**Kick-off: air-balanced torque reaction arm on a floor pillar**

Our dealers lose orders from axle, gearbox and pump assemblers who tighten large bolts by hand-guided nutrunner. The operator should only steer: the arm carries the tool and takes its reaction.

**Targets**
- Payload 30 kg. Tool torque 500 N m about the vertical.
- Full torque on bolts 1.4 to 3.0 m from the pillar's centre, over a 120° sector.
- Tool flange usable from 1.1 to 2.4 m above the floor. Mounting height adjustable in steps of 100 mm or less. Headroom 3.5 m.
- At most 30 N at the hand to raise or lower the tool. The arm stays where it is left.
- The tool's controller must tell apart bolts 40 mm from each other.
- No fall if the air fails, a hose bursts or someone presses stop. The arm parks out of the way, and is safe with the tool off.
- Operators walk it into its end stops at 1 m/s.
- 800,000 full-torque tightenings. Indoors, 5 to 40 °C, oil mist.
- Footprint within 750 x 750 mm. Complete mass under 280 kg, for small plant stackers.

**Interfaces**
- Tool: ISO 9409-1-80-6-M8.
- Floor: M16 anchors in concrete, not always level.
- Air: 6 bar, G1/4. Power: 24 V DC from the tool's controller.
- Safety to ISO 12100, pneumatics to ISO 4414.

**Business**
- 120 a year. Works cost below €6,000, for a dealer price near €14,000. Tooling budget €10,000.
- Dealers install it with two people and hand tools, and want wearing parts that they can buy anywhere.
- We have a general fabrication and machining shop with presses, saws, lasers, lathes, machining centres, welding and powder coating. Foundries, forges, moulders, extruders, grinders and heat treaters are within reach.

---

**1. What the bolt and the load ask**
- At full stretch the tool hangs 3.68 m from the shoulder. With about 130 kg of arm (estimate), that makes some 3,700 N m about the shoulder and 4,000 N m on the post.
- The tool adds 500 N m about the vertical, at any height.

**2. Two folding links**
- A telescoping boom needs 1.6 m of covered guide rail to span 1.4 to 3.0 m. The cost aim rules that out. Two hinged links need only bearings.
- The boom is 1,640 mm long and cranked 145 mm sideways. The folded arm thus lies beside it, with 85 mm between the tubes. An arm stacked under a straight boom would strike it when raised.
- The boom is S355 tube, 140 x 60 x 4. 3,700 N m over 50 cm³ gives 74 MPa in the plain tube. A 6 mm plate in the knee keeps the walls from folding: about 85 MPa against 350 without it, an estimate to be tested.

**3. Stop the torque at the wrist**
- Brakes on the swing joints would need far more grip. One caliper gives 2 x 611 N x 0.35 x 0.08 m = 34 N m, so 500 N m takes fifteen.
- One brake in the wrist locks tool to arm instead. Boom and arm then form a triangle that the socket closes on its bolt. The side force is 500 / (2.03 x sin elbow angle): 250 N square and 490 N at 30° from folded or straight, with the arm level. At the ends of the lift it reaches 560 N. With the arm lowered it also brings the moment about the shoulder to about 4,000 N m, so the static loads worked out from 3,700 N m rise by up to a tenth. Closer than 30° to folded or straight, the controller holds the tool back.
- Six lined discs give 12 faces. The piston makes 10,113 mm² x 0.6 MPa = 6.07 kN, less about 0.93 kN of springs and seals. 12 x 0.35 x 51 mm x 5.14 kN = 1,100 N m. At 4.5 bar some 770 N m remain, and a pressure switch stops the tool below that.
- Two calipers at the shoulder and one at the elbow only stop drift.

**4. Float the load at one pressure**
- The arm swings ±30°, so its load moment falls with the cosine. The cylinders' foot sits 285 mm below the upper lift pin and 20 mm ahead of it. Their lever is 285 mm level and 249 and 246 mm at the ends, which follows the cosine within 1%.
- Two 80 mm bores give 6.03 kN, or 1,720 N m. Full load needs about 1,275 N m, so it floats at 4.4 bar. A single 100 mm bore gives 1,340 N m and leaves only 5% for a weak main.
- The stroke used is 286 of 320 mm.

**5. Keep the tool upright**
- Outer and inner arm form a parallelogram on four 25 mm pins, 100 mm apart. The inner arm runs inside the outer one, out of harm's way.
- With the arm lowered, the tool's torque twists the outer tube, 120 x 60 x 3. A 12 mm frame keeps each mouth square: about 52 MPa beside the seam against 340 without it, and 94 in the cheek, to be tested.

**6. One swing joint, used twice**
- Shoulder and elbow share axle, housing, bearings, hub and disc, which serves the cost aim.
- Two 25 mm lugs hold taper roller bearings 32007 X, with the middles of their cups 211 mm apart. 3,700 N m / 0.211 m = 17.5 kN each.

**7. When air or power goes**
- A locking valve in each cylinder's port shuts below 4.7 bar at its pilot. The pilots are teed from the end of the long tube, so a burst shuts them too.
- With the tool off, the arm wants to rise. A hook on the boom therefore has a sprung latch. At balance pressure it holds 294 N x 1.76 / 1.19 = 435 N, and at 6 bar 810 N.
- A soft-start valve limits the flow until the cylinders have 3.5 bar.

**8. Ends of travel**
- Collars on the housings are clamped and dowelled in 30° steps. Shoulder strikers meet 82 J dampers, against an estimated 66 J. Elbow strikers meet polyurethane wedges.
- Lift buffers on the lower pins stop the arm before the pistons bottom.

**9. Knowing the bolt**
- Each axis has a 16-bit absolute encoder. At 3.68 m one count is 0.35 mm.

**10. Pillar**
- The post is 110 x 110 x 5 tube. At a row of holes, 4,000 N m / 60 cm³ = 67 MPa.
- Holes at 85 mm pitch set the height. Packers fill the bracket's gap, so four M12 bolts clamp the post's walls on edge.
- The 660 mm plate has twelve anchor holes and four levelling screws. The edge row shares 4,000 / 0.633 = 6.3 kN, or 1.6 kN an anchor.

**Making, at 120 a year**

Castings would save welding, but their patterns don't fit the tooling budget.
- *Plates, lugs, cheeks, collars, brackets:* laser-cut S235 and S355, some bent. Stop collars are 42CrMo4, preheated for welding.
- *Post, boom, arms:* sawn tube, with copes milled in the boom.
- *Housings, bosses, sleeves:* turned S355, with stock in the seats. They are bored or reamed after welding, which brings the axes back in line.
- *Axles, spindle, hand flange, cross pins, tie tubes:* turned 42CrMo4. Bearing spacers are C45, lift pins hardened shafting, distance bushes bronze.
- *Hubs, caps, cups, brake cylinder and piston:* turned aluminium. The hook is milled from plate.
- *Brake plates and discs:* laser-cut. Stators, friction cores and the stainless swing discs are ground.
- *Buffers:* cut from polyurethane. Return springs are coiled, drum covers laser-cut and one of them rolled.
- *Finish:* weldments are powder-coated with their seats masked.

**Bought**

Bearings, seals, linings, ISO 15552 cylinders, calipers, encoders, couplings, valves, dampers, latch and fasteners. The wearing parts are mostly catalogue items. The lined discs, bronze bushes and buffers are made to drawing, so dealers can't buy those anywhere: missed, until catalogue parts replace them or the dealers agree to spares from us.

**Air and leads**
- The main passes a lock-out valve and filter regulator on the post. One branch feeds the balance, the other the brakes.
- The supply hose ends in a G1/4 stud, and the 24 V conduit in an M20 gland, with numbered cores for the controller's terminals. Bare ends would leave both interfaces unmet.
- Lines follow post and boom in strap loops, and twist under the elbow's axis, where their length stays constant.

**Assembly and service**
1. Weld, machine and coat the frames.
2. Anchor and level the pillar, grout under its plate, and bolt on the bracket.
3. Fit stops and hook to the boom. Hang it on its bearings and axle, then fit the shoulder's encoder, disc and calipers.
4. Hang the elbow carrier. Thread the inner arm through the outer and pin both.
5. Build the wrist on the bench and pin it on.
6. Pin in the cylinders. Fit regulator, elbow brake and last encoders.
7. Lay the lines, set the balance and zero the encoders.

For a tool change, latch the arm in its hook, lock out the air and press the locking valves' buttons. Draw the latch only once the regulator is set for the new load.

**Check against the brief**
- *30 kg:* met, at 4.4 of 6 bar.
- *500 N m:* the brake holds 770 N m at its lowest permitted pressure. The arm's frames, and the linings' friction in oil mist, are to be tested.
- *1.4 to 3.0 m, 120°:* met. Full torque works from 1.02 to 3.32 m from the shoulder at every height, so from 1.21 m ahead of the post's centre. The common sector is about 135° wide but lies to one side, so the pillar must be turned to suit when anchored.
- *Flange height:* met, 0.94 to 2.70 m for 1.1 to 2.4 m. *Steps:* met, 85 of 100 mm. *Headroom:* met, about 3.2 of 3.5 m.
- *Hand force:* about 22 N estimated, to be tested. *Staying put:* missed with the air off, to be tested with it on.
- *Bolts 40 mm apart:* to be tested; encoder steps are far finer.
- *No fall, safe parking, 1 m/s stops:* to be tested. *Safe with the tool off:* missed in mid-air, where the arm jumps up.
- *800,000 tightenings:* to be tested, at the arm's frames first. Before that, fatigue has to be worked out for the welds and the edges of the post's holes.
- *Oil mist, 5 to 40 °C:* to be tested; bearings are sealed and encoders covered.
- *Footprint:* met, 660 of 750 mm.
- *Mass:* the layout estimate is 210 kg and the pieces add up to about 240 kg. Met on either, with some 40 kg left under 280 kg for rod locks and new calipers; weigh the first one.
- *Interfaces:* met at the tool flange, the anchors, the supply hose's G1/4 stud and the 24 V conduit's gland. *Uneven floor:* met up to 13 mm, which is what the 40 mm levelling screws have left under plate and nut. *ISO 12100 and 4414:* to be assessed.
- *Two-person installation:* to be tested.
- *Works cost and tooling:* not costed; both sums are due before release, rod locks and new calipers included. Laser-cut weldments, the shared swing joint and catalogue parts serve them.

**Weaknesses**
- Trapped air is a spring: a load shed in mid-air lets the arm jump up. Tools come off only in the latch. A rule can't ensure that, so each cylinder needs a spring-closed rod lock, which air opens only while a switched guard covers the tool's screws. The guard may shut only round a fitted tool; the locks' grip has to be worked out, and they make the cylinders longer.
- Locking out the air also frees the drift brakes. The arm can then swing into someone, so the three calipers must be of a kind that springs close and air opens, on a valve apart from the wrist brake's. Their grip and room have to be worked out: at 4.5 bar a 36 mm piston opens springs of at most 458 N, which hold 26 N m a caliper, and only 3.75 mm are free between caliper and lug.
- The post leans about 0.4° at full reach: 4,000 N m x 1.3 m / (210 GPa x 360 cm⁴). The drift torque that this puts on the swing joints has to be worked out against the new calipers' grip; if they can't hold it, the post needs a thicker wall.

The model that follows still has cylinders without locks, and calipers that air closes. It can't be released until both are changed.

design.py (build123d, millimetres) builds the pieces and their assembly, and ends with product, the parts list, where each made piece names the folder of its shop programs. Its other words: bodies: what moves as one, the first standing still; joins: how the copies of a body hold; joints: a tree, each at 0 in the pose drawn; after: joints that move first; stops: copies that meet at the end of a range; loops: pins that close a linkage; springs: their two ends; cables: drawn only; order: each copy with the way it comes from, and how far; show: about six seconds of the product at work; stands: false if it is held, hung or bolted down; mounted: what a wall, door or bench holds; yearly: how many are made in a year; spec: the ratings, loads, sizes and flows of such a product; drives: what moves each axis; tools: tool points with their payload; tolerances: datums, sizes and fits that matter, by piece. Part 1 of 4:

FILE: design.py
"""Air-balanced torque reaction arm on a floor pillar: shoulder, cranked boom, elbow, parallelogram and braked wrist."""

from math import acos, asin, atan2, cos, degrees, hypot, radians, sin, sqrt, tan

from build123d import *


# ---------------------------------------------------------------- pillar
PLATE, PLATE_T, PLATE_CORNER = 660, 12, 15
ANCHOR_D, ANCHOR_OUT, ANCHOR_IN, LEVEL_OFF = 18, 303, 101, 260  # twelve M16 anchors, four levelling screws
LEVEL_L, DRAIN = 40, 90
POST, POST_WALL, POST_R, POST_TOP = 110, 5, 12, 2250
POST_HOLE, POST_PITCH, POST_END, POST_ROWS = 13.5, 85, 50, 20
POST_HOLES_Z = [POST_TOP - POST_END - k * POST_PITCH for k in range(POST_ROWS)]
POST_CORNER = (POST / 2 - POST_R) * sqrt(2) + POST_R
GUSSET_T, GUSSET_FOOT, GUSSET_HIGH, GUSSET_BELLY, GUSSET_NOSE = 4, 305, 495, (212, 243), 8
PANEL_T, PANEL_Z, PANEL_HIGH, PANEL_EDGE = 5, 550, 410, 44
PANEL_SCREWS_Z, PANEL_HOLE, PANEL_WINDOW = (PANEL_Z + 14, PANEL_Z + PANEL_HIGH - 14), 6, (56, 356)
POST_LOOPS_Z = [POST_HOLES_Z[k] + POST_PITCH / 2 for k in (13, 8)]
FOOT_T, FOOT_SPAN, FOOT_SCREW = 6, 72, 4  # the valves' mounting feet
UNITS_SIDE = {"filter": 700, "lock-out": 860}  # heights on the panel's two legs
UNITS_BACK = {"stop": 640, "solenoid": 722, "box": 828}

# ---------------------------------------------------------------- axes
SHOULDER_X, SHOULDER_Z, SHOULDER_RANGE = 190, 2130, 100
BOOM_L, CRANK_OFFSET, ELBOW_RANGE = 1640, 145, 240
PIN_X, PIN_Z, PIN_GAP = 165, -92, 100  # upper lift pin, from the top of the elbow fork
ARM_L, LIFT, LIFT_RANGE = 1760, 10.5, 30
WRIST_X = 105

# ---------------------------------------------------------------- shoulder bracket
# The channel's legs reach from corner to corner of the post, so that the bolts (50 N m) clamp its front and back wall on edge
CHANNEL_T, CHANNEL_R, CHANNEL_IN, CHANNEL_LEG, CHANNEL_HIGH, CHANNEL_HOLE = 10, 12, 113, POST / 2 - POST_R, 375, 14
BRACKET_BOLTS_Z = POST_HOLES_Z[1:5]
PACKER_T, PACKER_HIGH, PACKER_HOLE = (CHANNEL_IN - POST) / 2, 285, 13  # picked from 0.5 to 2.5 thick to suit the post
SHOULDER_LUG_W, RIB_T, RIB_FROM = 94, 10, 58  # the rib takes the bearings' thrust from lug to lug
CHANNEL_Z = sum(BRACKET_BOLTS_Z) / 4 - CHANNEL_HIGH / 2

# ---------------------------------------------------------------- swing joint, alike at shoulder and elbow
LUG_R, LUG_T, LUG_NECK, FORK_GAP = 60, 25, 76, 181
FORK_HIGH = FORK_GAP + 2 * LUG_T
BEARING_D, BEARING_OD, BEARING_T, CUP_W, BEARING_SINK = 35, 62, 18, 14, 17  # taper roller bearing 32007 X
SEAT_GRIP = 0.04  # of bearing cups and needle bearings in their seats
CUP_SEAT, CUP_PILOT = BEARING_OD - SEAT_GRIP, BEARING_OD - 0.15
CAGE_D, CAGE_ROOM, CONE_SHOULDER = 59, 4, 41  # the bearing's abutment sizes Db, Ca and Cb, and da
SEAL_D, SEAL_OD, SEAL_W, WRIST_SEAL_W = 45, 55, 4, 7
RING_R, RING_SCREWS, RING_SPARE = 48, (60, 120, 240, 300), (30, 150, 210, 330)
SLING_R, SLING_SHANK, SLING_SPACER_D = 65, 40, 16  # the lifting eye turns clear of the cup; its shank passes a spacer into the lug
HOUSING_D, HOUSING_L, HOUSING_SET, SHOULDER_HOUSING_TURN, ELBOW_HOUSING_TURN = 80, 177, 70, 30, 120
HOUSING_LAND, HOUSING_RELIEF, LAND_LEAD = 30, 46, 1  # the axle sits in a land at each end; both are reamed in one stroke after welding
HOUSING_END = (FORK_GAP - HOUSING_L) / 2
ADJUST = 0.4  # at each spacer; the nut takes up the bearings within this play
SPACER_L = LUG_T - BEARING_SINK + HOUSING_END - ADJUST
AXLE_D, AXLE_HEAD, AXLE_HEAD_T, AXLE_THREAD, AXLE_SLOT, AXLE_SLOT_DEEP = 34.98, 44, 8, 16, 6, 2.5
AXLE_GRIP = FORK_HIGH + 2 * (BEARING_T - BEARING_SINK)
AXLE_FLAT_Z, AXLE_FLAT_L, AXLE_FLAT = AXLE_GRIP / 2, 56, 16
TAB_T, KM_D, KM_T = 1.25, 52, 8  # tab washer MB 7 and slotted nut KM 7
HUB_D, HUB_T, HUB_BORE, HUB_PILOT, SPIGOT_L = 112, 22, 50, 72, 2.5
NECK_D, NECK_L, NECK_WEB = 59.9, 15, 5
DISC_D, DISC_T, DISC_STOCK = 200, 4.5, 5
HUB_STEP = HUB_T + DISC_STOCK
DISC_MID = HUB_T + DISC_T / 2
CAP_T, CAP_DOME, CAP_HIGH, CAP_DEEP = 5, 68, 20, 17

# ---------------------------------------------------------------- swing stops
# They are sized for a bump at 1 m/s with the full load. Two dowels key each collar, and hold 2,000 N m without its clamp
COLLAR_T, COLLAR_R, COLLAR_BORE = 12, 55, 80.05
COLLAR_SLIT, COLLAR_SCREW, COLLAR_SEAT, COLLAR_SINK_D = 2, 47.5, 12, 9
COLLAR_LEVELS = (1, 2.5 + COLLAR_T)  # from the housing's end
KEY_D, KEY_L, KEY_PITCH, KEY_HOLE, KEY_DEEP = 8, 24, 30, 8.2, 10  # rings of holes in the housing set the range in steps
# Shoulder: 66 J squeeze a damper on the rib by 15 of its 18 mm, with 650 N m; the boom runs on by 9 degrees, and has room for 13
DAMPER_AT, DAMPER_D, DAMPER_END, DAMPER_L, DAMPER_BORE, DAMPER_BASE = 92, 43, 34, 38, 20, 7
SHOULDER_STRIKER, STRIKER_UP = (44, 46, 10), 26  # wide, high, thick; the damper's axis over its edge
SHOULDER_STOP, SHOULDER_KEYS = 200, (5, 155)  # on its stop, the collar has its slit and its dowels so many degrees before the rib
# Elbow: 11 J squeeze a buffer (polyurethane, 95 Shore A) by a sixth; with the shoulder on its stop, 33 J squeeze it by 29% and 4.3 degrees, with 860 N m
ANVIL_FROM, ANVIL_T, ANVIL_HIGH = 58, 10, 31  # stands on the lower lug, against the spine
WEDGE_W, WEDGE_HIGH, WEDGE_ANGLE = 27, 26, 19  # a buffer's face is radial, so that it is squeezed evenly
ELBOW_STRIKER, STRIKER_AT, ELBOW_NOSE = (30, 28, 8), 76, 88
ELBOW_STOP, ELBOW_KEYS = 130, (-15, 75)
FOLD_X, FOLD_Z, FOLD_D, FOLD_PAD_T = 185, -144, 30, 10  # folded, the carrier meets the boom's side before the arm meets anything

# ---------------------------------------------------------------- encoders and their cups
CUP_D, CUP_BORE, CUP_L, CUP_FLOOR, CUP_FLOOR_T, CUP_SCREWS = 66, 60, 84, 60, 3, (45, -45)
WINDOW_W, WINDOW_L, WINDOW_R = 22, 57, 6  # open to the cup's mouth, so that it goes on over the tightened plug
ELBOW_WINDOW, WRIST_WINDOW, HUB_KEY = 235, 120, 270
ENCODER_D, ENCODER_L, ENCODER_PILOT, ENCODER_PCD, SOCKET_Z, SOCKET_OUT = 36, 40, 20, 28, 30, 28
SOCKET_D, PLUG_ON, PLUG_L = 12, 8, 32  # M12 x 1
STUB_D, STUB_L, COUPLING_D, COUPLING_L, COUPLING_DOWN, COUPLING_SET = 6, 12, 19, 22, 31, 4
STUB_DOWN = COUPLING_DOWN + 2  # from the encoder's face to the root of the stub
LIFT_MOUNT_D, LIFT_MOUNT_PCD, LIFT_CUP_D, LIFT_CUP_L, LIFT_CUP_EDGE, LIFT_CUP_SCREWS = 79.9, 66, 86, 88, 3, (120,)

# ---------------------------------------------------------------- calipers
CALIPER_HALF, CALIPER_SLOT, CALIPER_WIDE, CALIPER_THROAT, CALIPER_BACK = 20.5, 5, 66, 104, 121.5
PAD_R, PAD_D, PAD_GAP, CALIPER_NOSE, BLEED_R, BLEED_Z = 80, 36, 0.4, 21, 85, 13
CALIPER_BOLT_R, CALIPER_BOLT_Y, CLEVIS_SCREW_Y = 111, 24, 20
CLEVIS_T, CLEVIS_R, CLEVIS_IN, CLEVIS_WIDE, CLEVIS_TIP, CLEVIS_EAR, CLEVIS_NOTCH, CLEVIS_NOTCH_L = 3, 3, 41.1, 72, 100, 8, 24, 17
MOUNT_R, MOUNT_T, MOUNT_WIDE, MOUNT_OVER, MOUNT_UNDER, MOUNT_FOOT, MOUNT_STEP, MOUNT_BEND = 134, 8, 78, 18, 28, 20, 20, 12
MOUNT_SLOT, NUT_BAR_L, NUT_BAR_W, NUT_BAR_T = (13, 9), 60, 20, 8  # the slots centre each caliper on its disc
SHOULDER_CALIPERS, ELBOW_CALIPER = (25, -25), 119

# ---------------------------------------------------------------- boom
BOOM_W, BOOM_H, BOOM_WALL, BOOM_R, BOOM_LAND = 60, 140, 4, 10, 5
CRANK_ANGLE, CRANK_MITRE = 55, 15
CRANK_SEAT = 180 - CRANK_ANGLE - CRANK_MITRE
KNEE_T, KNEE_VENT = 6, 20  # the plate in the knee keeps the walls from folding: 85 MPa under the full load, against 350 without it
KNEE_BACK = KNEE_T / 2 / cos(radians(CRANK_ANGLE / 2))
# The tubes' ends are sawn this far from the housing's axis, where their side walls touch it, and coped to it in top and bottom wall
BOOM_CUT, CRANK_CUT = [sqrt(HOUSING_D**2 / 4 - ((BOOM_W / 2 - BOOM_WALL) / cos(radians(a))) ** 2) for a in (0, CRANK_MITRE)]
CRANK_L = (CRANK_OFFSET - CRANK_CUT * sin(radians(CRANK_SEAT))) / sin(radians(CRANK_ANGLE))
BOOM_CORNER = BOOM_L + CRANK_CUT * cos(radians(CRANK_SEAT)) - CRANK_L * cos(radians(CRANK_ANGLE))
BOOM_DOWN = FORK_HIGH - LUG_T - HOUSING_END - BOOM_LAND - BOOM_H / 2  # middle of the boom under the shoulder's top
ELBOW_UP = BOOM_H / 2 + BOOM_LAND + HOUSING_END + LUG_T  # the elbow's top over the middle of the boom
LOOP_FIRST, LOOP_PITCH, LOOP_D, LOOP_W, LOOP_SPAN = 190, 452, 54, 24, 72
BOOM_LOOPS = [LOOP_FIRST + k * LOOP_PITCH for k in range(4)]
HOOK_X, HOOK_T, HOOK_BODY, HOOK_L, HOOK_SCREWS = 285, 25, 41, 152, (26, 46)
HOOK_TOP, HOOK_SEAT, HOOK_UNDER = 75, -10, -50
HOOK_LIP, HOOK_LIP_T, HOOK_LEAD, HOOK_PAD, HOOK_PAD_T = 25, 13, 6, (36, 120), 10  # the lip stands upright outside the parked arm
HOOK_HEEL, HOOK_HEEL_LEAD, HOOK_HEEL_GAP = 15, 4, 3  # a step at the finger's root stands inside the parked arm, and keeps it on the latch's pin
# A sprung pin in the lip snaps into the parked arm, and holds it down with the tool off: 430 N at the balance pressure, 810 N at 6 bar
LATCH_UP, LATCH_D, LATCH_STROKE, LATCH_THREAD, LATCH_PITCH, LATCH_L, LATCH_HOLE = 16, 8, 12, 16, 1.5, 22, 18
LATCH_BEVEL_L, LATCH_BEVEL_HIGH = 9, 7  # the arm lands on the bevel even when it slides down the lip
MANIFOLD_X, MANIFOLD_SPAN = 232, 60

# ---------------------------------------------------------------- elbow carrier
SIDE_T, SIDE_BACK, SIDE_LOBE, SIDE_FRONT, SPINE_X, SPINE_T, SPINE_WINDOW = 15, 75, 52, 42, 94, 10, (120, 36)
UPPER_NECK, LOWER_NECK = 105, 127
SIDE_NOTCH = (14, 36)  # lets the collars' noses pass
BOSS_D, BOSS_L, NEEDLE_OD, NEEDLE_W = 50, 22, 32, 20  # drawn cup needle bearing HK 2520
BOSS_OUT, NEEDLE_SEAT = LUG_NECK / 2 + BOSS_L, NEEDLE_OD - SEAT_GRIP
WELD_STOCK = 1.5  # a side, in the seats that are bored after welding
REAR_X, REAR_Z, REAR_T, REAR_R, REAR_ROOT = 185, -377, 15, 28, 70  # cylinder lug
REAR_EAR_W, REAR_EAR_HIGH = 12, 15  # its ear reaches up the lower lug's end face

# ---------------------------------------------------------------- parallelogram
ARM_W, ARM_H, ARM_WALL, ARM_R, ARM_OVER, ARM_END = 60, 120, 3, 6, 25, 225
ARM_UNDER = ARM_OVER - ARM_H
CHEEK_T, CHEEK_R, CHEEK_LOW, CHEEK_HEEL = 5, 42, -122, ARM_UNDER - 12
# A frame between each fork and the tube keeps the mouth square under the tool's torque; the inner arm runs through its window.
# Twisted with 285 N m, the tube has 52 MPa beside its seam (340 without the frame), and the cheek 94
FRAME_T, FRAME_WINDOW, FRAME_SILL, FRAME_R = 12, (35, 73), -91, 8
TUBE_END = ARM_END + FRAME_T
STRAP_T, STRAP_W, STRAP_WRAP, STRAP_HOLE = 4, 64, 115, 9
CHEEK_TIP, CROWN = ARM_OVER - ARM_WALL, 40  # the fork's top is level up to the crown, and falls to the tube in one arc
BELLY_R = ((ARM_END - CROWN) ** 2 + (CHEEK_R - CHEEK_TIP) ** 2) / (2 * (CHEEK_R - CHEEK_TIP))
BELLY = degrees(asin((ARM_END - CROWN) / (BELLY_R + STRAP_T)))
DOUBLER_T, DOUBLER_TOP, DOUBLER_END, DOUBLER_SCREW = 2, -48, 385, (250, -78)
PIN_BORE, PIN_D, PIN_FLAT, PIN_FLAT_W, PIN_MARK_R = 25, 24.98, 11.5, 12, 7.5
PIN_L = 2 * (BOSS_OUT - 1)
THRUST_D, THRUST_T, PIN_PLAY = 42, 2, 0.4
PIN_SHIM_D, PIN_SHIM_T = 35, 1  # picked from 0.1 to 2 thick to suit the welded fork: they centre each arm and set its play
BUSH_D, BUSH_L = 40, LUG_NECK - 2 * (THRUST_T + PIN_SHIM_T) - PIN_PLAY
INNER_W, INNER_H, INNER_WALL, INNER_R, INNER_UP, EYE_L, EYE_STOCK, EYE_T, EYE_R = 25, 35, 3, 6, 31, 90, 25, 23, 20  # the inner arm runs inside the outer
DISTANCE_D, DISTANCE_L = 36, (LUG_NECK - EYE_T - PIN_PLAY) / 2 - PIN_SHIM_T
# Vented with its full load, the arm rests on two buffers (polyurethane, 95 Shore A) with 10.5 kN, and squeezes their walls by a fifth
BUFFER_D, BUFFER_L, BUFFER_Y, GLUE_GAP = 70, 22, 14, 0.1
STOP_PAD_L, STOP_PAD_W, STOP_PAD_T, STOP_PAD_Y, CHEEK_EDGE, NOTCH_RUN = 50, 18, 8, 17, 24, 18  # 4.5 clear of the inner arm, 3 of the side plates
NOTCH = BUFFER_D / 2 + STOP_PAD_T
ROD_X, ROD_Z, ROD_LUG_T, ROD_LUG_R, ROD_LUG_Y, ROD_LUG_FOOT = 795, -200, 10, 27, 27, (725, 865)
ARM_LOOP_PITCH = 320
ARM_LOOPS = [ARM_L / 2 + (k - 1.5) * ARM_LOOP_PITCH for k in range(4)]  # for the wrist's lines, and the tool's own lead
CLAMP_SPAN, CLAMP_W, CLAMP_UP, CLAMP_PITCH, CLAMP_BORES = 44, 20, 12, 8, (6, 5, 5)  # a clamp at each end of the arm grips the wrist's three lines
ELBOW_CLAMP, WRIST_CLAMP = (112, -218), (-60, 0)
HOOK_REACH, HOOK_DROP = BOOM_L - PIN_X - HOOK_X - HOOK_T / 2, ELBOW_UP + PIN_Z - HOOK_SEAT  # the seat's near edge, from the upper pin
PARK = degrees(asin(-ARM_UNDER / hypot(HOOK_REACH, HOOK_DROP)) - atan2(HOOK_DROP, HOOK_REACH))
LATCH_X = round((HOOK_REACH + HOOK_T / 2) * cos(radians(PARK)))

# ---------------------------------------------------------------- two cylinders, ISO 15552, 80 x 320
BORE, STROKE, BARREL, CAP_L, REAR_EYE, ROD_D, ROD_OUT = 80, 320, 95, 36, 36, 25, 46
BARREL_L = 128 + STROKE
CYLINDER_Y, EYE_W, EYE_BORE, ROD_END_L, ROD_NUT_T = 58, 25, 20, 77, 10
ROD_THREAD, ROD_THREAD_L, ROD_END_THREAD = 20, 40, 33  # M20 x 1.5
RETRACTED = REAR_EYE + BARREL_L + ROD_OUT + ROD_NUT_T + ROD_END_L
TRUNNION_D, TRUNNION_L = 32, 2 * CYLINDER_Y - EYE_W - 0.2
CROSS_D, CLIP_AT, CLIP_T, CLIP_GROOVE = 19.96, CYLINDER_Y + EYE_W / 2 + 0.2, 1.2, 19  # circlip DIN 471 20 x 1.2
CROSS_L = 2 * (CLIP_AT + 4.3)
REAR_FLANGE_T, TIE_SQUARE, CYLINDER_PORT_X = 14, 72, REAR_EYE + CAP_L / 2  # M10 on the square TG of ISO 15552
SHELF_T, SHELF_TOP, SHELF_EAR, SHELF_LOW, SHELF_W, SHELF_TONGUE, SHELF_L, REGULATOR_X = 4, -26, -47, -60, 212, 88, 135, 120
SHELF_FACE, SHELF_WINDOW = REAR_EYE - REAR_FLANGE_T, (60, 56)
LOCK_D, LOCK_L, LOCK_STUD = 24, 60, 9
SOFT_D, SOFT_L, SOFT_STUD, PIPE_Z, PILOT_Z = 30, 42, 9, 18, 38  # the soft-start valve, and the pipes and pilots under the shelf

# ---------------------------------------------------------------- wrist, heights from its upper pin
WRIST_LOW, WRIST_PLATE_LOW, WRIST_BORE, WRIST_SPIGOT, WRIST_SINK, WRIST_NOSE, WRIST_BACK, WRIST_SIDE_T = -140, -152, 56, 72, 26, 8, 36, 20
DRUM_Z, DRUM_TOP, DRUM_R, DRUM_FLAT, BASE_T, BASE_STOCK, SKIN_T = 48, 180, 85, 75, 14, 15, 1.5
BASE_TOP = DRUM_Z + BASE_T
SKIN_GAP = degrees(acos(DRUM_FLAT / DRUM_R))
SKIN_HALF = 179 - SKIN_GAP
SKIN_SCREWS, SKIN_SCREWS_Z = (45, -45, 138, -138), (DRUM_Z + BASE_T / 2, DRUM_TOP - 18)
# The brake holds 12 faces x 0.35 x 51 mm x (6.07 kN at 6 bar - 0.93 of springs and seals) = 1,100 N m
PLATES, STEEL_T, STEEL_STOCK, LINING_T, LINING_BORE, DISC_PLAY = 6, 2, 2.5, 1.5, 76, 0.1  # the steel is ground on both faces
STATOR_R, ROTOR_R, PACK_BORE, BRAKE_GAP, PRESSURE_T, PRESSURE_SCREW_R = 79, 63, 74, 1.5, 6, 46
SHIM_D, SHIM_T = 120, 2  # picked from 0.5 to 3.5 thick by the pack's measured height, before the lid goes on
PACK_PITCH = 2 * (STEEL_T + LINING_T)
PACK_TOP = BASE_TOP + PLATES * PACK_PITCH
TIE_R, TIE_D, TIE_BORE, TIE_L, TIE_ANGLES, SPRING_ANGLES = 72, 16, 8.5, 60, range(30, 360, 60), (0, 120, 240)
TIE_SEAT, TIE_SEAT_DEEP, TIE_PLAY = 12, 4, 0.1  # the tubes' spigots centre the lid on the base
SPRING_D, SPRING_WIRE, SPRING_COILS, SPRING_FREE, GUIDE_D, GUIDE_L = 15, 2.5, 11, 57, 8, 70  # three lift the piston with 750 N, against 270 of the seals
GUIDE_SEAT = GUIDE_D - 0.02  # the guide pins (m6) stand in through holes, and their press fit alone holds them
SPRING_L = PACK_TOP + BRAKE_GAP - BASE_TOP
PISTON_Z = PACK_TOP + BRAKE_GAP + PRESSURE_T + SHIM_T
PISTON_D, PISTON_T, PISTON_LAND, STEM_L, PISTON_BORE, PISTON_PLAY = 124, 27, 31, 16, 30, 0.15
CORD, GROOVE_W, GROOVE_DEEP, HEAD_RING, STEM_RING = 2.5, 3.3, 2.2, 20, 9
LID_Z = BASE_TOP + TIE_L
LID_T, LID_ROOM, LID_SINK, PORT_R, PORT_ANGLE, SWITCH_ANGLE = DRUM_TOP - LID_Z, PISTON_Z + PISTON_LAND - LID_Z, 11, 50, -60, 15
SPINDLE_HEX, SPINDLE_SEAL, SPINDLE_NECK, DRIVE_HEX, DRIVE_PLAY, DRIVE_L, DRIVE_TIP, PILOT_L = 55, 45, 20, 28, 0.05, 30, 26.5, 14  # a close sliding fit, so that the flange can set the bearings
FLANGE_D, FLANGE_T, FLANGE_PCD, FLANGE_PILOT, FLANGE_RECESS = 100, 16, 80, 50, 8  # ISO 9409-1-80-6-M8
FLANGE_HUB, FLANGE_L, FLANGE_BORE, END_WASHER_D, END_WASHER_T, END_PCD = 64, 64, 35.1, 37, 4, 12.5  # three screws, which no turn of the flange can undo
LOWER_CONE, UPPER_CONE = WRIST_LOW + WRIST_SINK - BEARING_T, BASE_TOP - WRIST_SINK + BEARING_T
WRIST_ENCODER_Z = DRUM_TOP + 1 + NECK_L

PITCH = {3: 0.5, 4: 0.7, 5: 0.8, 6: 1, 8: 1.25, 10: 1.5, 12: 1.75, 16: 2}
TAP_DRILL = {3: 2.5, 4: 3.3, 5: 4.2, 6: 5, 8: 6.8, 10: 8.5, 16: 14}
G18, G18_PITCH, G18_DRILL, G14, G14_PITCH, G38, G38_PITCH = 9.73, 0.907, 8.8, 13.16, 1.337, 16.66, 1.337
UP, DOWN, LOW = (0, 0, 1), (0, 0, -1), (Align.CENTER, Align.CENTER, Align.MIN)


def polar(r, angle, *z):
    return (r * cos(radians(angle)), r * sin(radians(angle)), *z)


def hole(at, along, d, depth, **more):
    """A drilled hole; depth is that of its full diameter."""
    return dict(at=at, along=along, d=d, depth=depth, **more)


def tapped(at, along, size, length, blind=False):
    """A tapped hole, drilled three pitches past its thread."""
    return hole(at, along, TAP_DRILL[size], length + 3 * PITCH[size], tap=size, tap_depth=length + (0 if blind else 2 * PITCH[size]), blind=blind, wall=length)


def drill(holes):
    """Cuts the holes into the part that is being built: threads at their major diameter, blind holes with the drill's point."""
    for h in holes:
        with Locations(Plane(h["at"], z_dir=h["along"])):
            Cylinder(h.get("ream", h["d"]) / 2, h["depth"], align=LOW, mode=Mode.SUBTRACT)
            if "tap" in h:
                Cylinder(h["tap"] / 2, h["tap_depth"], align=LOW, mode=Mode.SUBTRACT)
            if "countersink" in h:
                Cone(h["countersink"] / 2, 0, h["countersink"] / 2, align=LOW, mode=Mode.SUBTRACT)
            if h.get("blind"):
                with Locations((0, 0, h["depth"])):
                    Cone(h["d"] / 2, 0, 0.3 * h["d"], align=LOW, mode=Mode.SUBTRACT)


def half_section(*corners):
    """The section of a turned piece from (diameter, height) corners; a third number chamfers that corner."""
    with BuildSketch(Plane.XZ) as section:
        Polygon(*[(c[0] / 2, c[1]) for c in corners], align=None)
        for d, z, *edge in corners:
            if edge:
                chamfer(section.vertices().sort_by_distance((d / 2, z, 0))[0], edge[0])
    return section.sketch


def ring(outside, bore, length, edge=None):
    with BuildPart() as part:
        Cylinder(outside / 2, length, align=LOW)
        Hole(bore / 2)
        if edge:
            chamfer(part.edges().filter_by(GeomType.CIRCLE), edge)
    return part.part


def box_section(wide, high, wall, radius, plane):
    with BuildSketch(plane) as section:
        RectangleRounded(wide, high, radius)
        RectangleRounded(wide - 2 * wall, high - 2 * wall, radius - wall, mode=Mode.SUBTRACT)
    return section.sketch


def round_off(sketch, radius, *places):
    """Rounds the corners of the sketch that lie nearest to these places."""
    fillet([sketch.vertices().sort_by_distance((*p, 0))[0] for p in places], radius)


# ================================================================ pillar
PLATE_TAPS = [tapped((Rot(0, 0, a) * Pos(LEVEL_OFF, ANCHOR_OUT, PLATE_T)).position, DOWN, 16, PLATE_T) for a in range(0, 360, 90)]


def make_floor_plate():
    with BuildPart() as part:
        with BuildSketch() as outline:
            Rectangle(PLATE, PLATE)
            chamfer(outline.vertices(), PLATE_CORNER)
            with PolarLocations(0, 4), Locations(*[(x, ANCHOR_OUT) for x in (-ANCHOR_IN, ANCHOR_IN, ANCHOR_OUT)]):
                Circle(ANCHOR_D / 2, mode=Mode.SUBTRACT)
            RectangleRounded(DRAIN, DRAIN, 10, mode=Mode.SUBTRACT)  # drains the post
        extrude(amount=PLATE_T)
        drill(PLATE_TAPS)
    return part.part


POST_HOLES = [hole(polar(POST / 2, a, z), polar(-1, a, 0), POST_HOLE, POST_WALL + 2) for a in range(0, 360, 90) for z in POST_HOLES_Z]
POST_TAPS = [tapped((POST / 2, s * LOOP_SPAN / 2, z), (-1, 0, 0), FOOT_SCREW, POST_WALL) for z in POST_LOOPS_Z for s in (-1, 1)]
PANEL_POST_TAPS = [tapped(polar(POST / 2, a, z), polar(-1, a, 0), 5, POST_WALL) for a in (90, 180) for z in PANEL_SCREWS_Z]


def make_post():
    with BuildPart() as part:
        extrude(box_section(POST, POST, POST_WALL, POST_R, Plane.XY.offset(PLATE_T)), POST_TOP - PLATE_T)
        with Locations(*[Plane((0, 0, z), z_dir=way) for z in POST_HOLES_Z for way in ((1, 0, 0), (0, 1, 0))]):
            Cylinder(POST_HOLE / 2, POST + 2, mode=Mode.SUBTRACT)
        drill(POST_TAPS + PANEL_POST_TAPS)
    return part.part


def make_gusset():
    with BuildPart() as part:
        with BuildSketch():
            with BuildLine():
                Polyline((GUSSET_NOSE, GUSSET_HIGH), (0, GUSSET_HIGH), (0, GUSSET_NOSE), (GUSSET_NOSE, 0), (GUSSET_FOOT, 0), (GUSSET_FOOT, GUSSET_NOSE))
                ThreePointArc((GUSSET_FOOT, GUSSET_NOSE), GUSSET_BELLY, (GUSSET_NOSE, GUSSET_HIGH))
            make_face()
        extrude(amount=GUSSET_T)
    return part.part


PANEL_OUT = POST / 2 + PANEL_T
PANEL_TAPS = [tapped((s * FOOT_SPAN / 2, PANEL_OUT, z), (0, -1, 0), FOOT_SCREW, PANEL_T) for z in UNITS_SIDE.values() for s in (-1, 1)]
PANEL_TAPS += [tapped((-PANEL_OUT, s * FOOT_SPAN / 2, z), (1, 0, 0), FOOT_SCREW, PANEL_T) for z in UNITS_BACK.values() for s in (-1, 1)]


def make_valve_panel():
    with BuildPart() as part:
        with BuildSketch(Plane.XY.offset(PANEL_Z)) as angle:
            Polygon((-PANEL_OUT, -PANEL_EDGE), (-POST / 2, -PANEL_EDGE), (-POST / 2, POST / 2), (PANEL_EDGE, POST / 2), (PANEL_EDGE, PANEL_OUT), (-PANEL_OUT, PANEL_OUT), align=None)
            round_off(angle, POST_R + PANEL_T, (-PANEL_OUT, PANEL_OUT))
            round_off(angle, POST_R, (-POST / 2, POST / 2))
        extrude(amount=PANEL_HIGH)
        with BuildSketch(*[Plane(polar(PANEL_OUT, a, PANEL_Z + PANEL_HIGH / 2), x_dir=polar(1, a + 90, 0), z_dir=polar(1, a, 0)) for a in (90, 180)]):
            RectangleRounded(*PANEL_WINDOW, 10)
        extrude(amount=-PANEL_T, mode=Mode.SUBTRACT)
        drill([hole(polar(PANEL_OUT, a, z), polar(-1, a, 0), PANEL_HOLE, PANEL_T) for a in (90, 180) for z in PANEL_SCREWS_Z] + PANEL_TAPS)
    return part.part


# ================================================================ shoulder bracket and swing joints
def make_shoulder_channel():
    inner, outer, web = CHANNEL_IN / 2, CHANNEL_IN / 2 + CHANNEL_T, POST / 2 + CHANNEL_T
    with BuildPart() as part:
        with BuildSketch(Plane.XY.offset(CHANNEL_Z)) as channel:
            Polygon((-CHANNEL_LEG, -outer), (web, -outer), (web, outer), (-CHANNEL_LEG, outer), (-CHANNEL_LEG, inner), (POST / 2, inner), (POST / 2, -inner), (-CHANNEL_LEG, -inner), align=None)
            round_off(channel, CHANNEL_R + CHANNEL_T, (web, outer), (web, -outer))
            round_off(channel, CHANNEL_R, (POST / 2, inner), (POST / 2, -inner))
        extrude(amount=CHANNEL_HIGH)
        drill([hole((0, outer, z), (0, -1, 0), CHANNEL_HOLE, 2 * outer) for z in BRACKET_BOLTS_Z])
    return part.part


def make_bracket_packer():
    """Slides in from behind, between the post and a leg of the channel."""
    with BuildPart() as part:
        with BuildSketch():
            RectangleRounded(2 * CHANNEL_LEG, PACKER_HIGH, 3)
            with GridLocations(0, POST_PITCH, 1, len(BRACKET_BOLTS_Z)):
                Circle(PACKER_HOLE / 2, mode=Mode.SUBTRACT)
        extrude(amount=PACKER_T)
    return part.part


LUG_TAPS = [tapped(polar(RING_R, a, LUG_T), DOWN, 8, LUG_T) for a in RING_SCREWS]
SHOULDER_NECK = SHOULDER_X - POST / 2 - CHANNEL_T
SLING_TAPS = [tapped((SLING_R, 0, LUG_T), DOWN, 8, LUG_T)]


def lug(neck, wide, holes=()):
    """One tine of a swing fork: the grease seal, then the bearing's cup go in from its outer face."""
    root = sqrt(LUG_R**2 - wide**2 / 4)
    with BuildPart() as part:
        with BuildSketch() as outline:
            Circle(LUG_R)
            Rectangle(neck, wide, align=(Align.MIN, Align.CENTER))
            round_off(outline, 15, (root, wide / 2), (root, -wide / 2))
        extrude(amount=LUG_T)
        floor = LUG_T - BEARING_SINK
        revolve(half_section((0, 0), (SEAL_OD, 0), (SEAL_OD, floor - 0.5), (SEAL_OD + 1, floor), (CUP_SEAT, floor), (CUP_SEAT, LUG_T - 0.5), (CUP_SEAT + 1, LUG_T), (0, LUG_T)), mode=Mode.SUBTRACT)
        drill([*LUG_TAPS, *holes])
    return part.part


def make_shoulder_lug():
    return lug(SHOULDER_NECK, SHOULDER_LUG_W)


def make_elbow_upper_lug():
    return lug(UPPER_NECK, LUG_NECK, SLING_TAPS)


def make_elbow_lower_lug():
    return lug(LOWER_NECK, LUG_NECK)


RIB_TAPS = [tapped((DAMPER_AT - RIB_FROM, FORK_GAP - HOUSING_END - level - STRIKER_UP, z), way, 8, RIB_T) for level, z, way in zip(COLLAR_LEVELS, (0, RIB_T), (UP, DOWN))]


def make_shoulder_rib():
    """Carries a damper on each side, level with its collar's striker."""
    with BuildPart() as part:
        Box(SHOULDER_NECK - RIB_FROM, FORK_GAP, RIB_T, align=Align.MIN)
        drill(RIB_TAPS)
    return part.part


def make_stop_anvil():
    with BuildPart() as part:
        Box(SPINE_X - ANVIL_FROM, ANVIL_HIGH, ANVIL_T, align=Align.MIN)
    return part.part


WEDGE_T = (ANVIL_FROM + WEDGE_W / 2) * tan(radians(WEDGE_ANGLE)) - ANVIL_T / 2


def make_elbow_buffer():
    rise = WEDGE_W / 2 * tan(radians(WEDGE_ANGLE))
    with BuildPart() as part:
        with BuildSketch(Plane.XZ):
            Polygon((-WEDGE_W / 2, 0), (WEDGE_W / 2, 0), (WEDGE_W / 2, WEDGE_T + rise), (-WEDGE_W / 2, WEDGE_T - rise), align=None)
        extrude(amount=WEDGE_HIGH / 2, both=True)
    return part.part


HOUSING_TAPS = [tapped((0, -HOUSING_D / 2, HOUSING_L - HOUSING_SET), (0, 1, 0), 10, (HOUSING_D - HOUSING_RELIEF) / 2 + 1)]
KEY_HOLES = [hole(polar(HOUSING_D / 2, a, z + COLLAR_T / 2), polar(-1, a, 0), KEY_HOLE, KEY_DEEP, blind=True) for z in COLLAR_LEVELS for a in range(KEY_PITCH // 2, 360, KEY_PITCH)]


def make_swing_housing():
    land = [(BEARING_D, HOUSING_LAND, LAND_LEAD), (HOUSING_RELIEF, HOUSING_LAND)]
    with BuildPart() as part:
        revolve(half_section((BEARING_D, 0, 0.5), (HOUSING_D, 0, 1), (HOUSING_D, HOUSING_L, 1), (BEARING_D, HOUSING_L, 0.5), *[(d, HOUSING_L - z, *edge) for d, z, *edge in land], *land[::-1]))
        drill(HOUSING_TAPS + KEY_HOLES)
    return part.part


def make_swing_axle():
    """Hangs by its head; M35 x 1.5 for the adjusting nut, a slot for the washer's tab, a flat for the set screw."""
    end, relief = -AXLE_GRIP - AXLE_THREAD + 3, -AXLE_GRIP + 3
    with BuildPart() as part:
        revolve(half_section((0, end), (AXLE_D, end, 1.2), (AXLE_D, relief - 3), (32.6, relief - 3), (32.6, relief), (AXLE_D, relief), (AXLE_D, 0), (AXLE_HEAD, 0, 0.5),
                             (AXLE_HEAD, AXLE_HEAD_T, 1), (STUB_D - 0.02, AXLE_HEAD_T), (STUB_D - 0.02, AXLE_HEAD_T + STUB_L, 0.5), (0, AXLE_HEAD_T + STUB_L)))
        with Locations((0, -AXLE_FLAT, -AXLE_FLAT_Z)):
            Box(AXLE_D, 5, AXLE_FLAT_L, align=(Align.CENTER, Align.MAX, Align.CENTER), mode=Mode.SUBTRACT)
        with BuildSketch(Plane.XZ.offset(AXLE_D / 2 - AXLE_SLOT_DEEP)):
            with Locations((0, end)):
                SlotCenterToCenter(2 * AXLE_THREAD - 2, AXLE_SLOT + 0.5, rotation=90)
        extrude(amount=5, mode=Mode.SUBTRACT)
    return part.part


def make_bearing_spacer():
    """The seal runs on it; toward the cone it is stepped down, clear of the cage."""
    bore, step = BEARING_D + 0.05, SPACER_L - CAGE_ROOM
    with BuildPart() as part:
        revolve(half_section((bore, 0, 0.5), (SEAL_D, 0, 1), (SEAL_D, step + 1), (CONE_SHOULDER, step + 1), (CONE_SHOULDER, SPACER_L, 0.5), (bore, SPACER_L, 0.5)))
    return part.part


def neck_holes(top, window, key, outside):
    """Under an encoder's face at top: its three screws, and the way in for the coupling's key."""
    return [hole(polar(ENCODER_PCD / 2, window + a, top), DOWN, 3.4, NECK_WEB + 1) for a in (60, 180, 300)] + [
        hole(polar(outside / 2, key, top - COUPLING_DOWN + COUPLING_SET), polar(-1, key, 0), 7, (outside - HUB_BORE) / 2 + 2)]


def cup_taps(z, window, outside=NECK_D, angles=CUP_SCREWS):
    return [tapped(polar(outside / 2, window + a, z), polar(-1, window + a, 0), 4, 6, blind=outside > NECK_D) for a in angles]


HUB_TOP = HUB_STEP + NECK_L
HUB_HOLES = [hole(polar(RING_R, a, HUB_T), DOWN, 9, HUB_T + 1) for a in RING_SCREWS]
HUB_HOLES += neck_holes(HUB_TOP, ELBOW_WINDOW, HUB_KEY, HUB_D) + cup_taps(HUB_STEP + NECK_L / 2, ELBOW_WINDOW)


def make_disc_hub():
    with BuildPart() as part:
        revolve(half_section((CAGE_D, -SPIGOT_L), (CUP_PILOT, -SPIGOT_L, 0.5), (CUP_PILOT, 0), (HUB_D, 0, 0.5), (HUB_D, HUB_T, 0.5), (HUB_PILOT - 0.3, HUB_T),
                             (HUB_PILOT - 0.3, HUB_STEP, 0.5), (NECK_D, HUB_STEP), (NECK_D, HUB_TOP, 1), (ENCODER_PILOT, HUB_TOP, 0.5), (ENCODER_PILOT, HUB_TOP - NECK_WEB),
                             (HUB_BORE, HUB_TOP - NECK_WEB), (HUB_BORE, CAGE_ROOM + 2), (CAGE_D, CAGE_ROOM - 2)))
        drill(HUB_HOLES)
    return part.part


def make_brake_disc():
    """The lifting eye's hole lies where no pad runs."""
    with BuildPart() as part:
        with BuildSketch():
            Circle(DISC_D / 2)
            Circle(HUB_PILOT / 2, mode=Mode.SUBTRACT)
            with Locations((SLING_R, 0), *[polar(RING_R, a) for a in RING_SCREWS + RING_SPARE]):
                Circle(4.5, mode=Mode.SUBTRACT)
        extrude(amount=DISC_T)
    return part.part


def make_eye_spacer():
    """As long as the hub is thick, so that the lifting eye doesn't bend the disc."""
    return ring(SLING_SPACER_D, TIE_BORE, HUB_T)


CAP_HOLES = [hole(polar(RING_R, a, CAP_T), DOWN, 9, CAP_T + 1) for a in RING_SCREWS]


def make_bearing_cap():
    with BuildPart() as part:
        revolve(half_section((CAGE_D, -SPIGOT_L), (CUP_PILOT, -SPIGOT_L, 0.5), (CUP_PILOT, 0), (HUB_D, 0, 0.5), (HUB_D, CAP_T, 1), (CAP_DOME, CAP_T),
                             (CAP_DOME, CAP_HIGH, 2), (0, CAP_HIGH), (0, CAP_DEEP), (CAGE_D, CAP_DEEP)))
        drill(CAP_HOLES)
    return part.part


COLLAR_HOLES = [hole((COLLAR_SCREW, -COLLAR_SEAT, COLLAR_T / 2), (0, 1, 0), 5.5, COLLAR_SEAT - COLLAR_SLIT / 2), tapped((COLLAR_SCREW, COLLAR_SLIT / 2, COLLAR_T / 2), (0, 1, 0), 5, 13, blind=True)]


def key_seats(stop, keys):
    return [hole(polar(COLLAR_R, stop - a, COLLAR_T / 2), polar(-1, stop - a, 0), KEY_D - 0.2, COLLAR_R - HOUSING_D / 2 + 3, ream=KEY_D) for a in keys]


SHOULDER_KEY_SEATS, ELBOW_KEY_SEATS = key_seats(SHOULDER_STOP, SHOULDER_KEYS), key_seats(ELBOW_STOP, ELBOW_KEYS)
SHOULDER_FACE = RIB_T / 2 + DAMPER_L + SHOULDER_STRIKER[2]  # of the nose, from the rib's middle


def collar_blank(turn, toe, *nose):
    """A ring with a nose, which rises from it at the angle toe; the nose's corners are drawn with its face along x, and then turned."""
    corners = [tuple((Rot(0, 0, turn) * Pos(corner)).position)[:2] for corner in (polar(COLLAR_R - 1, toe), *nose)]
    with BuildPart() as part:
        with BuildSketch() as outline:
            Circle(COLLAR_R)
            Polygon((0, 0), *corners[::-1], align=None)
            round_off(outline, 3, *corners)
            Circle(COLLAR_BORE / 2, mode=Mode.SUBTRACT)
        extrude(amount=COLLAR_T)
    return part.part


def shoulder_collar_blank():
    """Its nose reaches round the rib's damper."""
    inner, outer = DAMPER_AT - SHOULDER_STRIKER[0] / 2, DAMPER_AT + DAMPER_END / 2
    return collar_blank(SHOULDER_STOP, -22, (inner - 4, -SHOULDER_FACE), (outer, -SHOULDER_FACE), (outer, -SHOULDER_FACE - 10), (45, -SHOULDER_FACE - 35), polar(COLLAR_R - 1, -120))


def elbow_collar_blank():
    face = -ELBOW_STRIKER[2]
    return collar_blank(ELBOW_STOP - WEDGE_ANGLE, degrees(asin(face / (COLLAR_R - 1))), (ELBOW_NOSE, face), (ELBOW_NOSE, face - 10), polar(COLLAR_R - 1, -48))


def collar(blank, seats):
    """A slit ring that is clamped on the housing and dowelled to it; a striker is welded on its nose."""
    with BuildPart() as part:
        add(blank)
        Box(COLLAR_R + 1, COLLAR_SLIT, COLLAR_T, align=(Align.MIN, Align.CENTER, Align.MIN), mode=Mode.SUBTRACT)
        with BuildSketch(Plane.XZ.offset(COLLAR_SEAT)):  # the pocket for the screw's head
            SlotCenterPoint((COLLAR_R, COLLAR_T / 2), (COLLAR_SCREW, COLLAR_T / 2), COLLAR_SINK_D)
        extrude(amount=COLLAR_R / 2, mode=Mode.SUBTRACT)
        drill(COLLAR_HOLES + seats)
    return part.part


def make_shoulder_stop_collar():
    return collar(shoulder_collar_blank(), SHOULDER_KEY_SEATS)


def make_elbow_stop_collar():
    return collar(elbow_collar_blank(), ELBOW_KEY_SEATS)


def striker(wide, high, thick):
    with BuildPart() as part:
        with BuildSketch():
            RectangleRounded(wide, high, 2)
        extrude(amount=thick)
    return part.part


def make_shoulder_striker():
    return striker(*SHOULDER_STRIKER)


def make_elbow_striker():
    return striker(*ELBOW_STRIKER)


def cup_holes(outside, angles):
    return [hole(polar(outside / 2, a, NECK_L / 2), polar(-1, a, 0), 4.5, 5) for a in angles]


def plug_slot(length):
    """The way for an encoder's plug, from the mouth of its cup."""
    with BuildSketch(Plane.YZ) as slot:
        RectangleRounded(WINDOW_W, 2 * length, WINDOW_R)
    return slot.sketch


CUP_HOLES = cup_holes(CUP_D, CUP_SCREWS) + [hole((0, 0, CUP_FLOOR + CUP_FLOOR_T), DOWN, 3, CUP_FLOOR_T + 1)]


def make_sensor_cup():
    with BuildPart() as part:
        revolve(half_section((CUP_BORE, 0, 0.5), (CUP_D, 0, 0.5), (CUP_D, CUP_L, 0.5), (CUP_BORE, CUP_L, 0.5), (CUP_BORE, CUP_FLOOR + CUP_FLOOR_T), (0, CUP_FLOOR + CUP_FLOOR_T), (0, CUP_FLOOR), (CUP_BORE, CUP_FLOOR)))
        extrude(plug_slot(WINDOW_L), CUP_D, mode=Mode.SUBTRACT)
        drill(CUP_HOLES)
    return part.part


def make_caliper_clevis():
    """Holds a caliper by its two through bolts; x runs out from the swing axis."""
    inner, outer = CLEVIS_IN / 2, CLEVIS_IN / 2 + CLEVIS_T
    with BuildPart() as part:
        with BuildSketch(Plane.XZ) as channel:
            Polygon((CLEVIS_TIP, -outer), (MOUNT_R, -outer), (MOUNT_R, outer), (CLEVIS_TIP, outer), (CLEVIS_TIP, inner), (MOUNT_R - CLEVIS_T, inner), (MOUNT_R - CLEVIS_T, -inner), (CLEVIS_TIP, -inner), align=None)
            round_off(channel, CLEVIS_R + CLEVIS_T, (MOUNT_R, outer), (MOUNT_R, -outer))
            round_off(channel, CLEVIS_R, (MOUNT_R - CLEVIS_T, inner), (MOUNT_R - CLEVIS_T, -inner))
        extrude(amount=CLEVIS_WIDE / 2, both=True)
        with BuildSketch():
            with Locations((CLEVIS_TIP, 0)):
                RectangleRounded(2 * CLEVIS_NOTCH_L, CLEVIS_NOTCH, 4)
        extrude(amount=outer, both=True, mode=Mode.SUBTRACT)
        fillet(part.edges().filter_by(Axis.Z).group_by(Axis.X)[0], CLEVIS_EAR)
        drill([hole((CALIPER_BOLT_R, s * CALIPER_BOLT_Y, outer), DOWN, 9, 2 * outer) for s in (-1, 1)])
        drill([hole((MOUNT_R, s * CLEVIS_SCREW_Y, 0), (-1, 0, 0), 9, CLEVIS_T) for s in (-1, 1)])
    return part.part


NUT_BAR_TAPS = [tapped((s * CLEVIS_SCREW_Y, 0, NUT_BAR_T), DOWN, 8, NUT_BAR_T) for s in (-1, 1)]

def make_nut_bar():
    with BuildPart() as part:
        with BuildSketch():
            RectangleRounded(NUT_BAR_L, NUT_BAR_W, 3)
        extrude(amount=NUT_BAR_T)
        drill(NUT_BAR_TAPS)
    return part.part


# ================================================================ boom
BOOM_TAPS = [tapped((x, BOOM_W / 2, s * LOOP_SPAN / 2), (0, -1, 0), FOOT_SCREW, BOOM_WALL) for x in BOOM_LOOPS for s in (-1, 1)]
BOOM_TAPS += [tapped((MANIFOLD_X + s * MANIFOLD_SPAN / 2, 0, -BOOM_H / 2), UP, FOOT_SCREW, BOOM_WALL) for s in (-1, 1)]


def mitre(x, angle):
    """A saw cut through the tube's axis at x, longer on the +y side for a positive angle."""
    return Plane((x, 0, 0), z_dir=polar(1, -angle, 0))


def make_boom_tube():
    with BuildPart() as part:
        extrude(box_section(BOOM_W, BOOM_H, BOOM_WALL, BOOM_R, Plane.YZ.offset(BOOM_CUT)), BOOM_L)
        split(bisect_by=mitre(BOOM_CORNER - KNEE_BACK, CRANK_ANGLE / 2), keep=Keep.BOTTOM)
        Cylinder(HOUSING_D / 2, 2 * BOOM_H, mode=Mode.SUBTRACT)
        drill(BOOM_TAPS)
    return part.part


def make_knee_plate():
    """Lies between the mitres of boom and crank; both seams are ground flush."""
    with BuildPart() as part:
        with BuildSketch():
            RectangleRounded(BOOM_W / cos(radians(CRANK_ANGLE / 2)), BOOM_H, BOOM_R + 1)
            Circle(KNEE_VENT / 2, mode=Mode.SUBTRACT)
        extrude(amount=KNEE_T)
    return part.part


CRANK_COPE = Vector(CRANK_L, 0) + polar(CRANK_CUT, -CRANK_MITRE)  # the elbow's axis


def make_crank_tube():
    with BuildPart() as part:
        extrude(box_section(BOOM_W, BOOM_H, BOOM_WALL, BOOM_R, Plane.YZ.offset(-BOOM_W)), CRANK_L + 2 * BOOM_W)
        split(bisect_by=mitre(KNEE_BACK, -CRANK_ANGLE / 2), keep=Keep.TOP)
        split(bisect_by=mitre(CRANK_L, CRANK_MITRE), keep=Keep.BOTTOM)
        with Locations(CRANK_COPE):
            Cylinder(HOUSING_D / 2, 2 * BOOM_H, mode=Mode.SUBTRACT)
    return part.part


ELBOW_MOUNT_H = ELBOW_UP + DISC_MID - BOOM_H / 2  # the discs' middles over the top of the boom
SHOULDER_MOUNT_H = BOOM_DOWN + DISC_MID - BOOM_H / 2


def make_elbow_caliper_mount():
    top, waist, foot = ELBOW_MOUNT_H + MOUNT_OVER, ELBOW_MOUNT_H - MOUNT_UNDER, BOOM_W / 2 - BOOM_R
    with BuildPart() as part:
        with BuildSketch() as outline:
            Polygon((-foot, 0), (foot, 0), (MOUNT_WIDE / 2, waist), (MOUNT_WIDE / 2, top), (-MOUNT_WIDE / 2, top), (-MOUNT_WIDE / 2, waist), align=None)
            fillet(outline.vertices().group_by(Axis.Y)[-1], 5)
            with Locations(*[(s * CLEVIS_SCREW_Y, ELBOW_MOUNT_H) for s in (-1, 1)]):
                SlotOverall(*MOUNT_SLOT, rotation=90, mode=Mode.SUBTRACT)
        extrude(amount=MOUNT_T)
    return part.part


def make_shoulder_caliper_mount():
    """One plate bent to a V, with a wing for each caliper; the origin lies on the shoulder axis."""
    lean, top, waist = SHOULDER_CALIPERS[0], SHOULDER_MOUNT_H + MOUNT_OVER, SHOULDER_MOUNT_H - MOUNT_UNDER
    tips = [(Rot(0, 0, s * lean) * Pos(r, s * MOUNT_WIDE / 2)).position for s, r in ((1, MOUNT_R), (1, MOUNT_R + MOUNT_T), (-1, MOUNT_R + MOUNT_T), (-1, MOUNT_R))]
    inner, outer = [(r / cos(radians(lean)), 0) for r in (MOUNT_R, MOUNT_R + MOUNT_T)]
    with BuildPart() as part:
        with BuildSketch() as vee:
            Polygon(inner, tips[3], tips[2], outer, tips[1], tips[0], align=None)
            round_off(vee, MOUNT_BEND + MOUNT_T, outer)
            round_off(vee, MOUNT_BEND, inner)
        extrude(amount=top)
        for s in (-1, 1):
            with Locations(Rot(0, 0, s * lean)):
                with Locations((MOUNT_R, -s * (MOUNT_WIDE / 2 + 15), MOUNT_FOOT)):  # the slot between the wings
                    Box(40, 30, top, align=LOW, mode=Mode.SUBTRACT)
                with Locations((MOUNT_R, s * MOUNT_WIDE / 2, 0)):  # the step under each wing
                    Box(40, 2 * MOUNT_STEP, waist, align=LOW, mode=Mode.SUBTRACT)
            with BuildSketch(Plane(polar(MOUNT_R - 1, s * lean, SHOULDER_MOUNT_H), x_dir=UP, z_dir=polar(1, s * lean, 0))):
                with Locations((0, -CLEVIS_SCREW_Y), (0, CLEVIS_SCREW_Y)):
                    SlotOverall(*MOUNT_SLOT)
            extrude(amount=MOUNT_T + 2, mode=Mode.SUBTRACT)
    return part.part


HOOK_PAD_TAPS = [tapped((0, y, HOOK_PAD_T), DOWN, 8, HOOK_PAD_T) for y in HOOK_SCREWS]


def make_hook_pad():
    with BuildPart() as part:
        with BuildSketch():
            RectangleRounded(*HOOK_PAD, 5)
        extrude(amount=HOOK_PAD_T)
        drill(HOOK_PAD_TAPS)
    return part.part


HOOK_HOLES = [hole((HOOK_BODY, y, HOOK_T / 2), (-1, 0, 0), 9, HOOK_BODY + 1) for y in HOOK_SCREWS]
LATCH_TAPS = [hole((HOOK_L, HOOK_SEAT + LATCH_UP, HOOK_T / 2), (-1, 0, 0), LATCH_THREAD - LATCH_PITCH, HOOK_LIP_T + 8, tap=LATCH_THREAD, pitch=LATCH_PITCH, tap_depth=HOOK_LIP_T + 5)]


def make_parking_hook():
    """The folded arm is lowered onto its finger; x runs out from the boom, y is up."""
    top, throat = HOOK_SEAT + HOOK_LIP, (HOOK_L - HOOK_LIP_T, HOOK_SEAT)
    tip = [(HOOK_L, HOOK_SEAT - 26), (HOOK_L, top + HOOK_LEAD), (HOOK_L - HOOK_LIP_T + HOOK_LEAD, top + HOOK_LEAD), (HOOK_L - HOOK_LIP_T, top)]
    face, step = CRANK_OFFSET - (BOOM_W + ARM_W) / 2 - HOOK_PAD_T - HOOK_HEEL_GAP, HOOK_SEAT + HOOK_HEEL
    heel = [(face, HOOK_SEAT), (face, step - HOOK_HEEL_LEAD), (face - HOOK_HEEL_LEAD, step), (HOOK_BODY, step)]
    with BuildPart() as part:
        with BuildSketch() as outline:
            Polygon((0, HOOK_UNDER), (HOOK_BODY, HOOK_UNDER), *tip, throat, *heel, (HOOK_BODY, HOOK_TOP - 15), (0, HOOK_TOP), align=None)
            round_off(outline, 3, *tip)
            round_off(outline, 7, throat, heel[0], heel[-1], (HOOK_BODY, HOOK_TOP - 15))
        extrude(amount=HOOK_T)
        drill(HOOK_HOLES + LATCH_TAPS)
    return part.part


# ================================================================ elbow carrier: x runs toward the wrist, y is up
ELBOW_SIDE_TAPS = [tapped(Vector(PIN_X, PIN_Z, 0) + Vector(polar(LIFT_MOUNT_PCD / 2, a, 0)), UP, 5, SIDE_T) for a in (90, 210, 330)]
ELBOW_SIDE_TAPS += [tapped((ELBOW_CLAMP[0] + s * CLAMP_SPAN / 2, ELBOW_CLAMP[1], 0), UP, FOOT_SCREW, 7, blind=True) for s in (-1, 1)]


def make_elbow_side_plate(taps=()):
    front, lobe = PIN_X + SIDE_FRONT, PIN_Z + SIDE_LOBE
    with BuildPart() as part:
        with BuildSketch() as outline:
            Polygon((SIDE_BACK, -FORK_HIGH), (front, -FORK_HIGH), (front, lobe), (UPPER_NECK + 25, lobe), (UPPER_NECK, 0), (SIDE_BACK, 0), align=None)
            round_off(outline, SIDE_FRONT - 5, (front, -FORK_HIGH), (front, lobe))
            round_off(outline, 15, (UPPER_NECK + 25, lobe))
            with Locations((SIDE_BACK, LUG_T - FORK_HIGH + SIDE_NOTCH[1] / 2)):
                RectangleRounded(2 * SIDE_NOTCH[0], SIDE_NOTCH[1], 4, mode=Mode.SUBTRACT)
            with Locations((PIN_X, PIN_Z), (PIN_X, PIN_Z - PIN_GAP)):
                Circle(BOSS_D / 2 + 0.15, mode=Mode.SUBTRACT)
        extrude(amount=SIDE_T)
        drill(taps)
    return part.part


def make_elbow_sensor_plate():
    return make_elbow_side_plate(ELBOW_SIDE_TAPS)


def make_elbow_spine():
    """Braces the side plates between the lugs."""
    with BuildPart() as part:
        with BuildSketch():
            Rectangle(FORK_GAP, LUG_NECK)
            SlotOverall(*SPINE_WINDOW, mode=Mode.SUBTRACT)
        extrude(amount=SPINE_T)
    return part.part


FOLD_L = CRANK_OFFSET - BOOM_W / 2 - LUG_NECK / 2 - SIDE_T - FOLD_PAD_T


def make_fold_stop():
    with BuildPart() as part:
        Cylinder(FOLD_D / 2, FOLD_L, align=LOW)
    return part.part


def make_fold_pad():
    with BuildPart() as part:
        Cylinder(FOLD_D / 2, FOLD_PAD_T, align=LOW)
    return part.part


def make_pivot_boss():
    return ring(BOSS_D, NEEDLE_SEAT, BOSS_L, 0.5)


def make_cylinder_lug():
    """Sits round the lower lug's edge, and is MIG welded to it all round: fillets of 10 underneath, and of 8 at the ear."""
    heel, knee = [Vector(REAR_X, REAR_Z) + polar(REAR_R, a) for a in (220, 12)]
    ear = REAR_EAR_HIGH - FORK_HIGH
    with BuildPart() as part:
        with BuildSketch() as outline:
            Polygon((REAR_ROOT, -FORK_HIGH), heel, knee, (LOWER_NECK + REAR_EAR_W, ear), (LOWER_NECK, ear), (LOWER_NECK, -FORK_HIGH), align=None)
            with Locations((REAR_X, REAR_Z)):
                Circle(REAR_R)
                Circle(TRUNNION_D / 2 + 0.15, mode=Mode.SUBTRACT)
        extrude(amount=REAR_T)
    return part.part


SHELF_TAPS = [tapped((REGULATOR_X, s * FOOT_SPAN / 2, SHELF_LOW), UP, FOOT_SCREW, SHELF_T) for s in (-1, 1)]
SHELF_HOLES = [hole((SHELF_FACE - SHELF_T, s * CYLINDER_Y + y, -TIE_SQUARE / 2), (1, 0, 0), 11, SHELF_T) for s in (-1, 1) for y in (-TIE_SQUARE / 2, TIE_SQUARE / 2)]
SHELF_WINDOW_X = (SHELF_FACE + REGULATOR_X) / 2
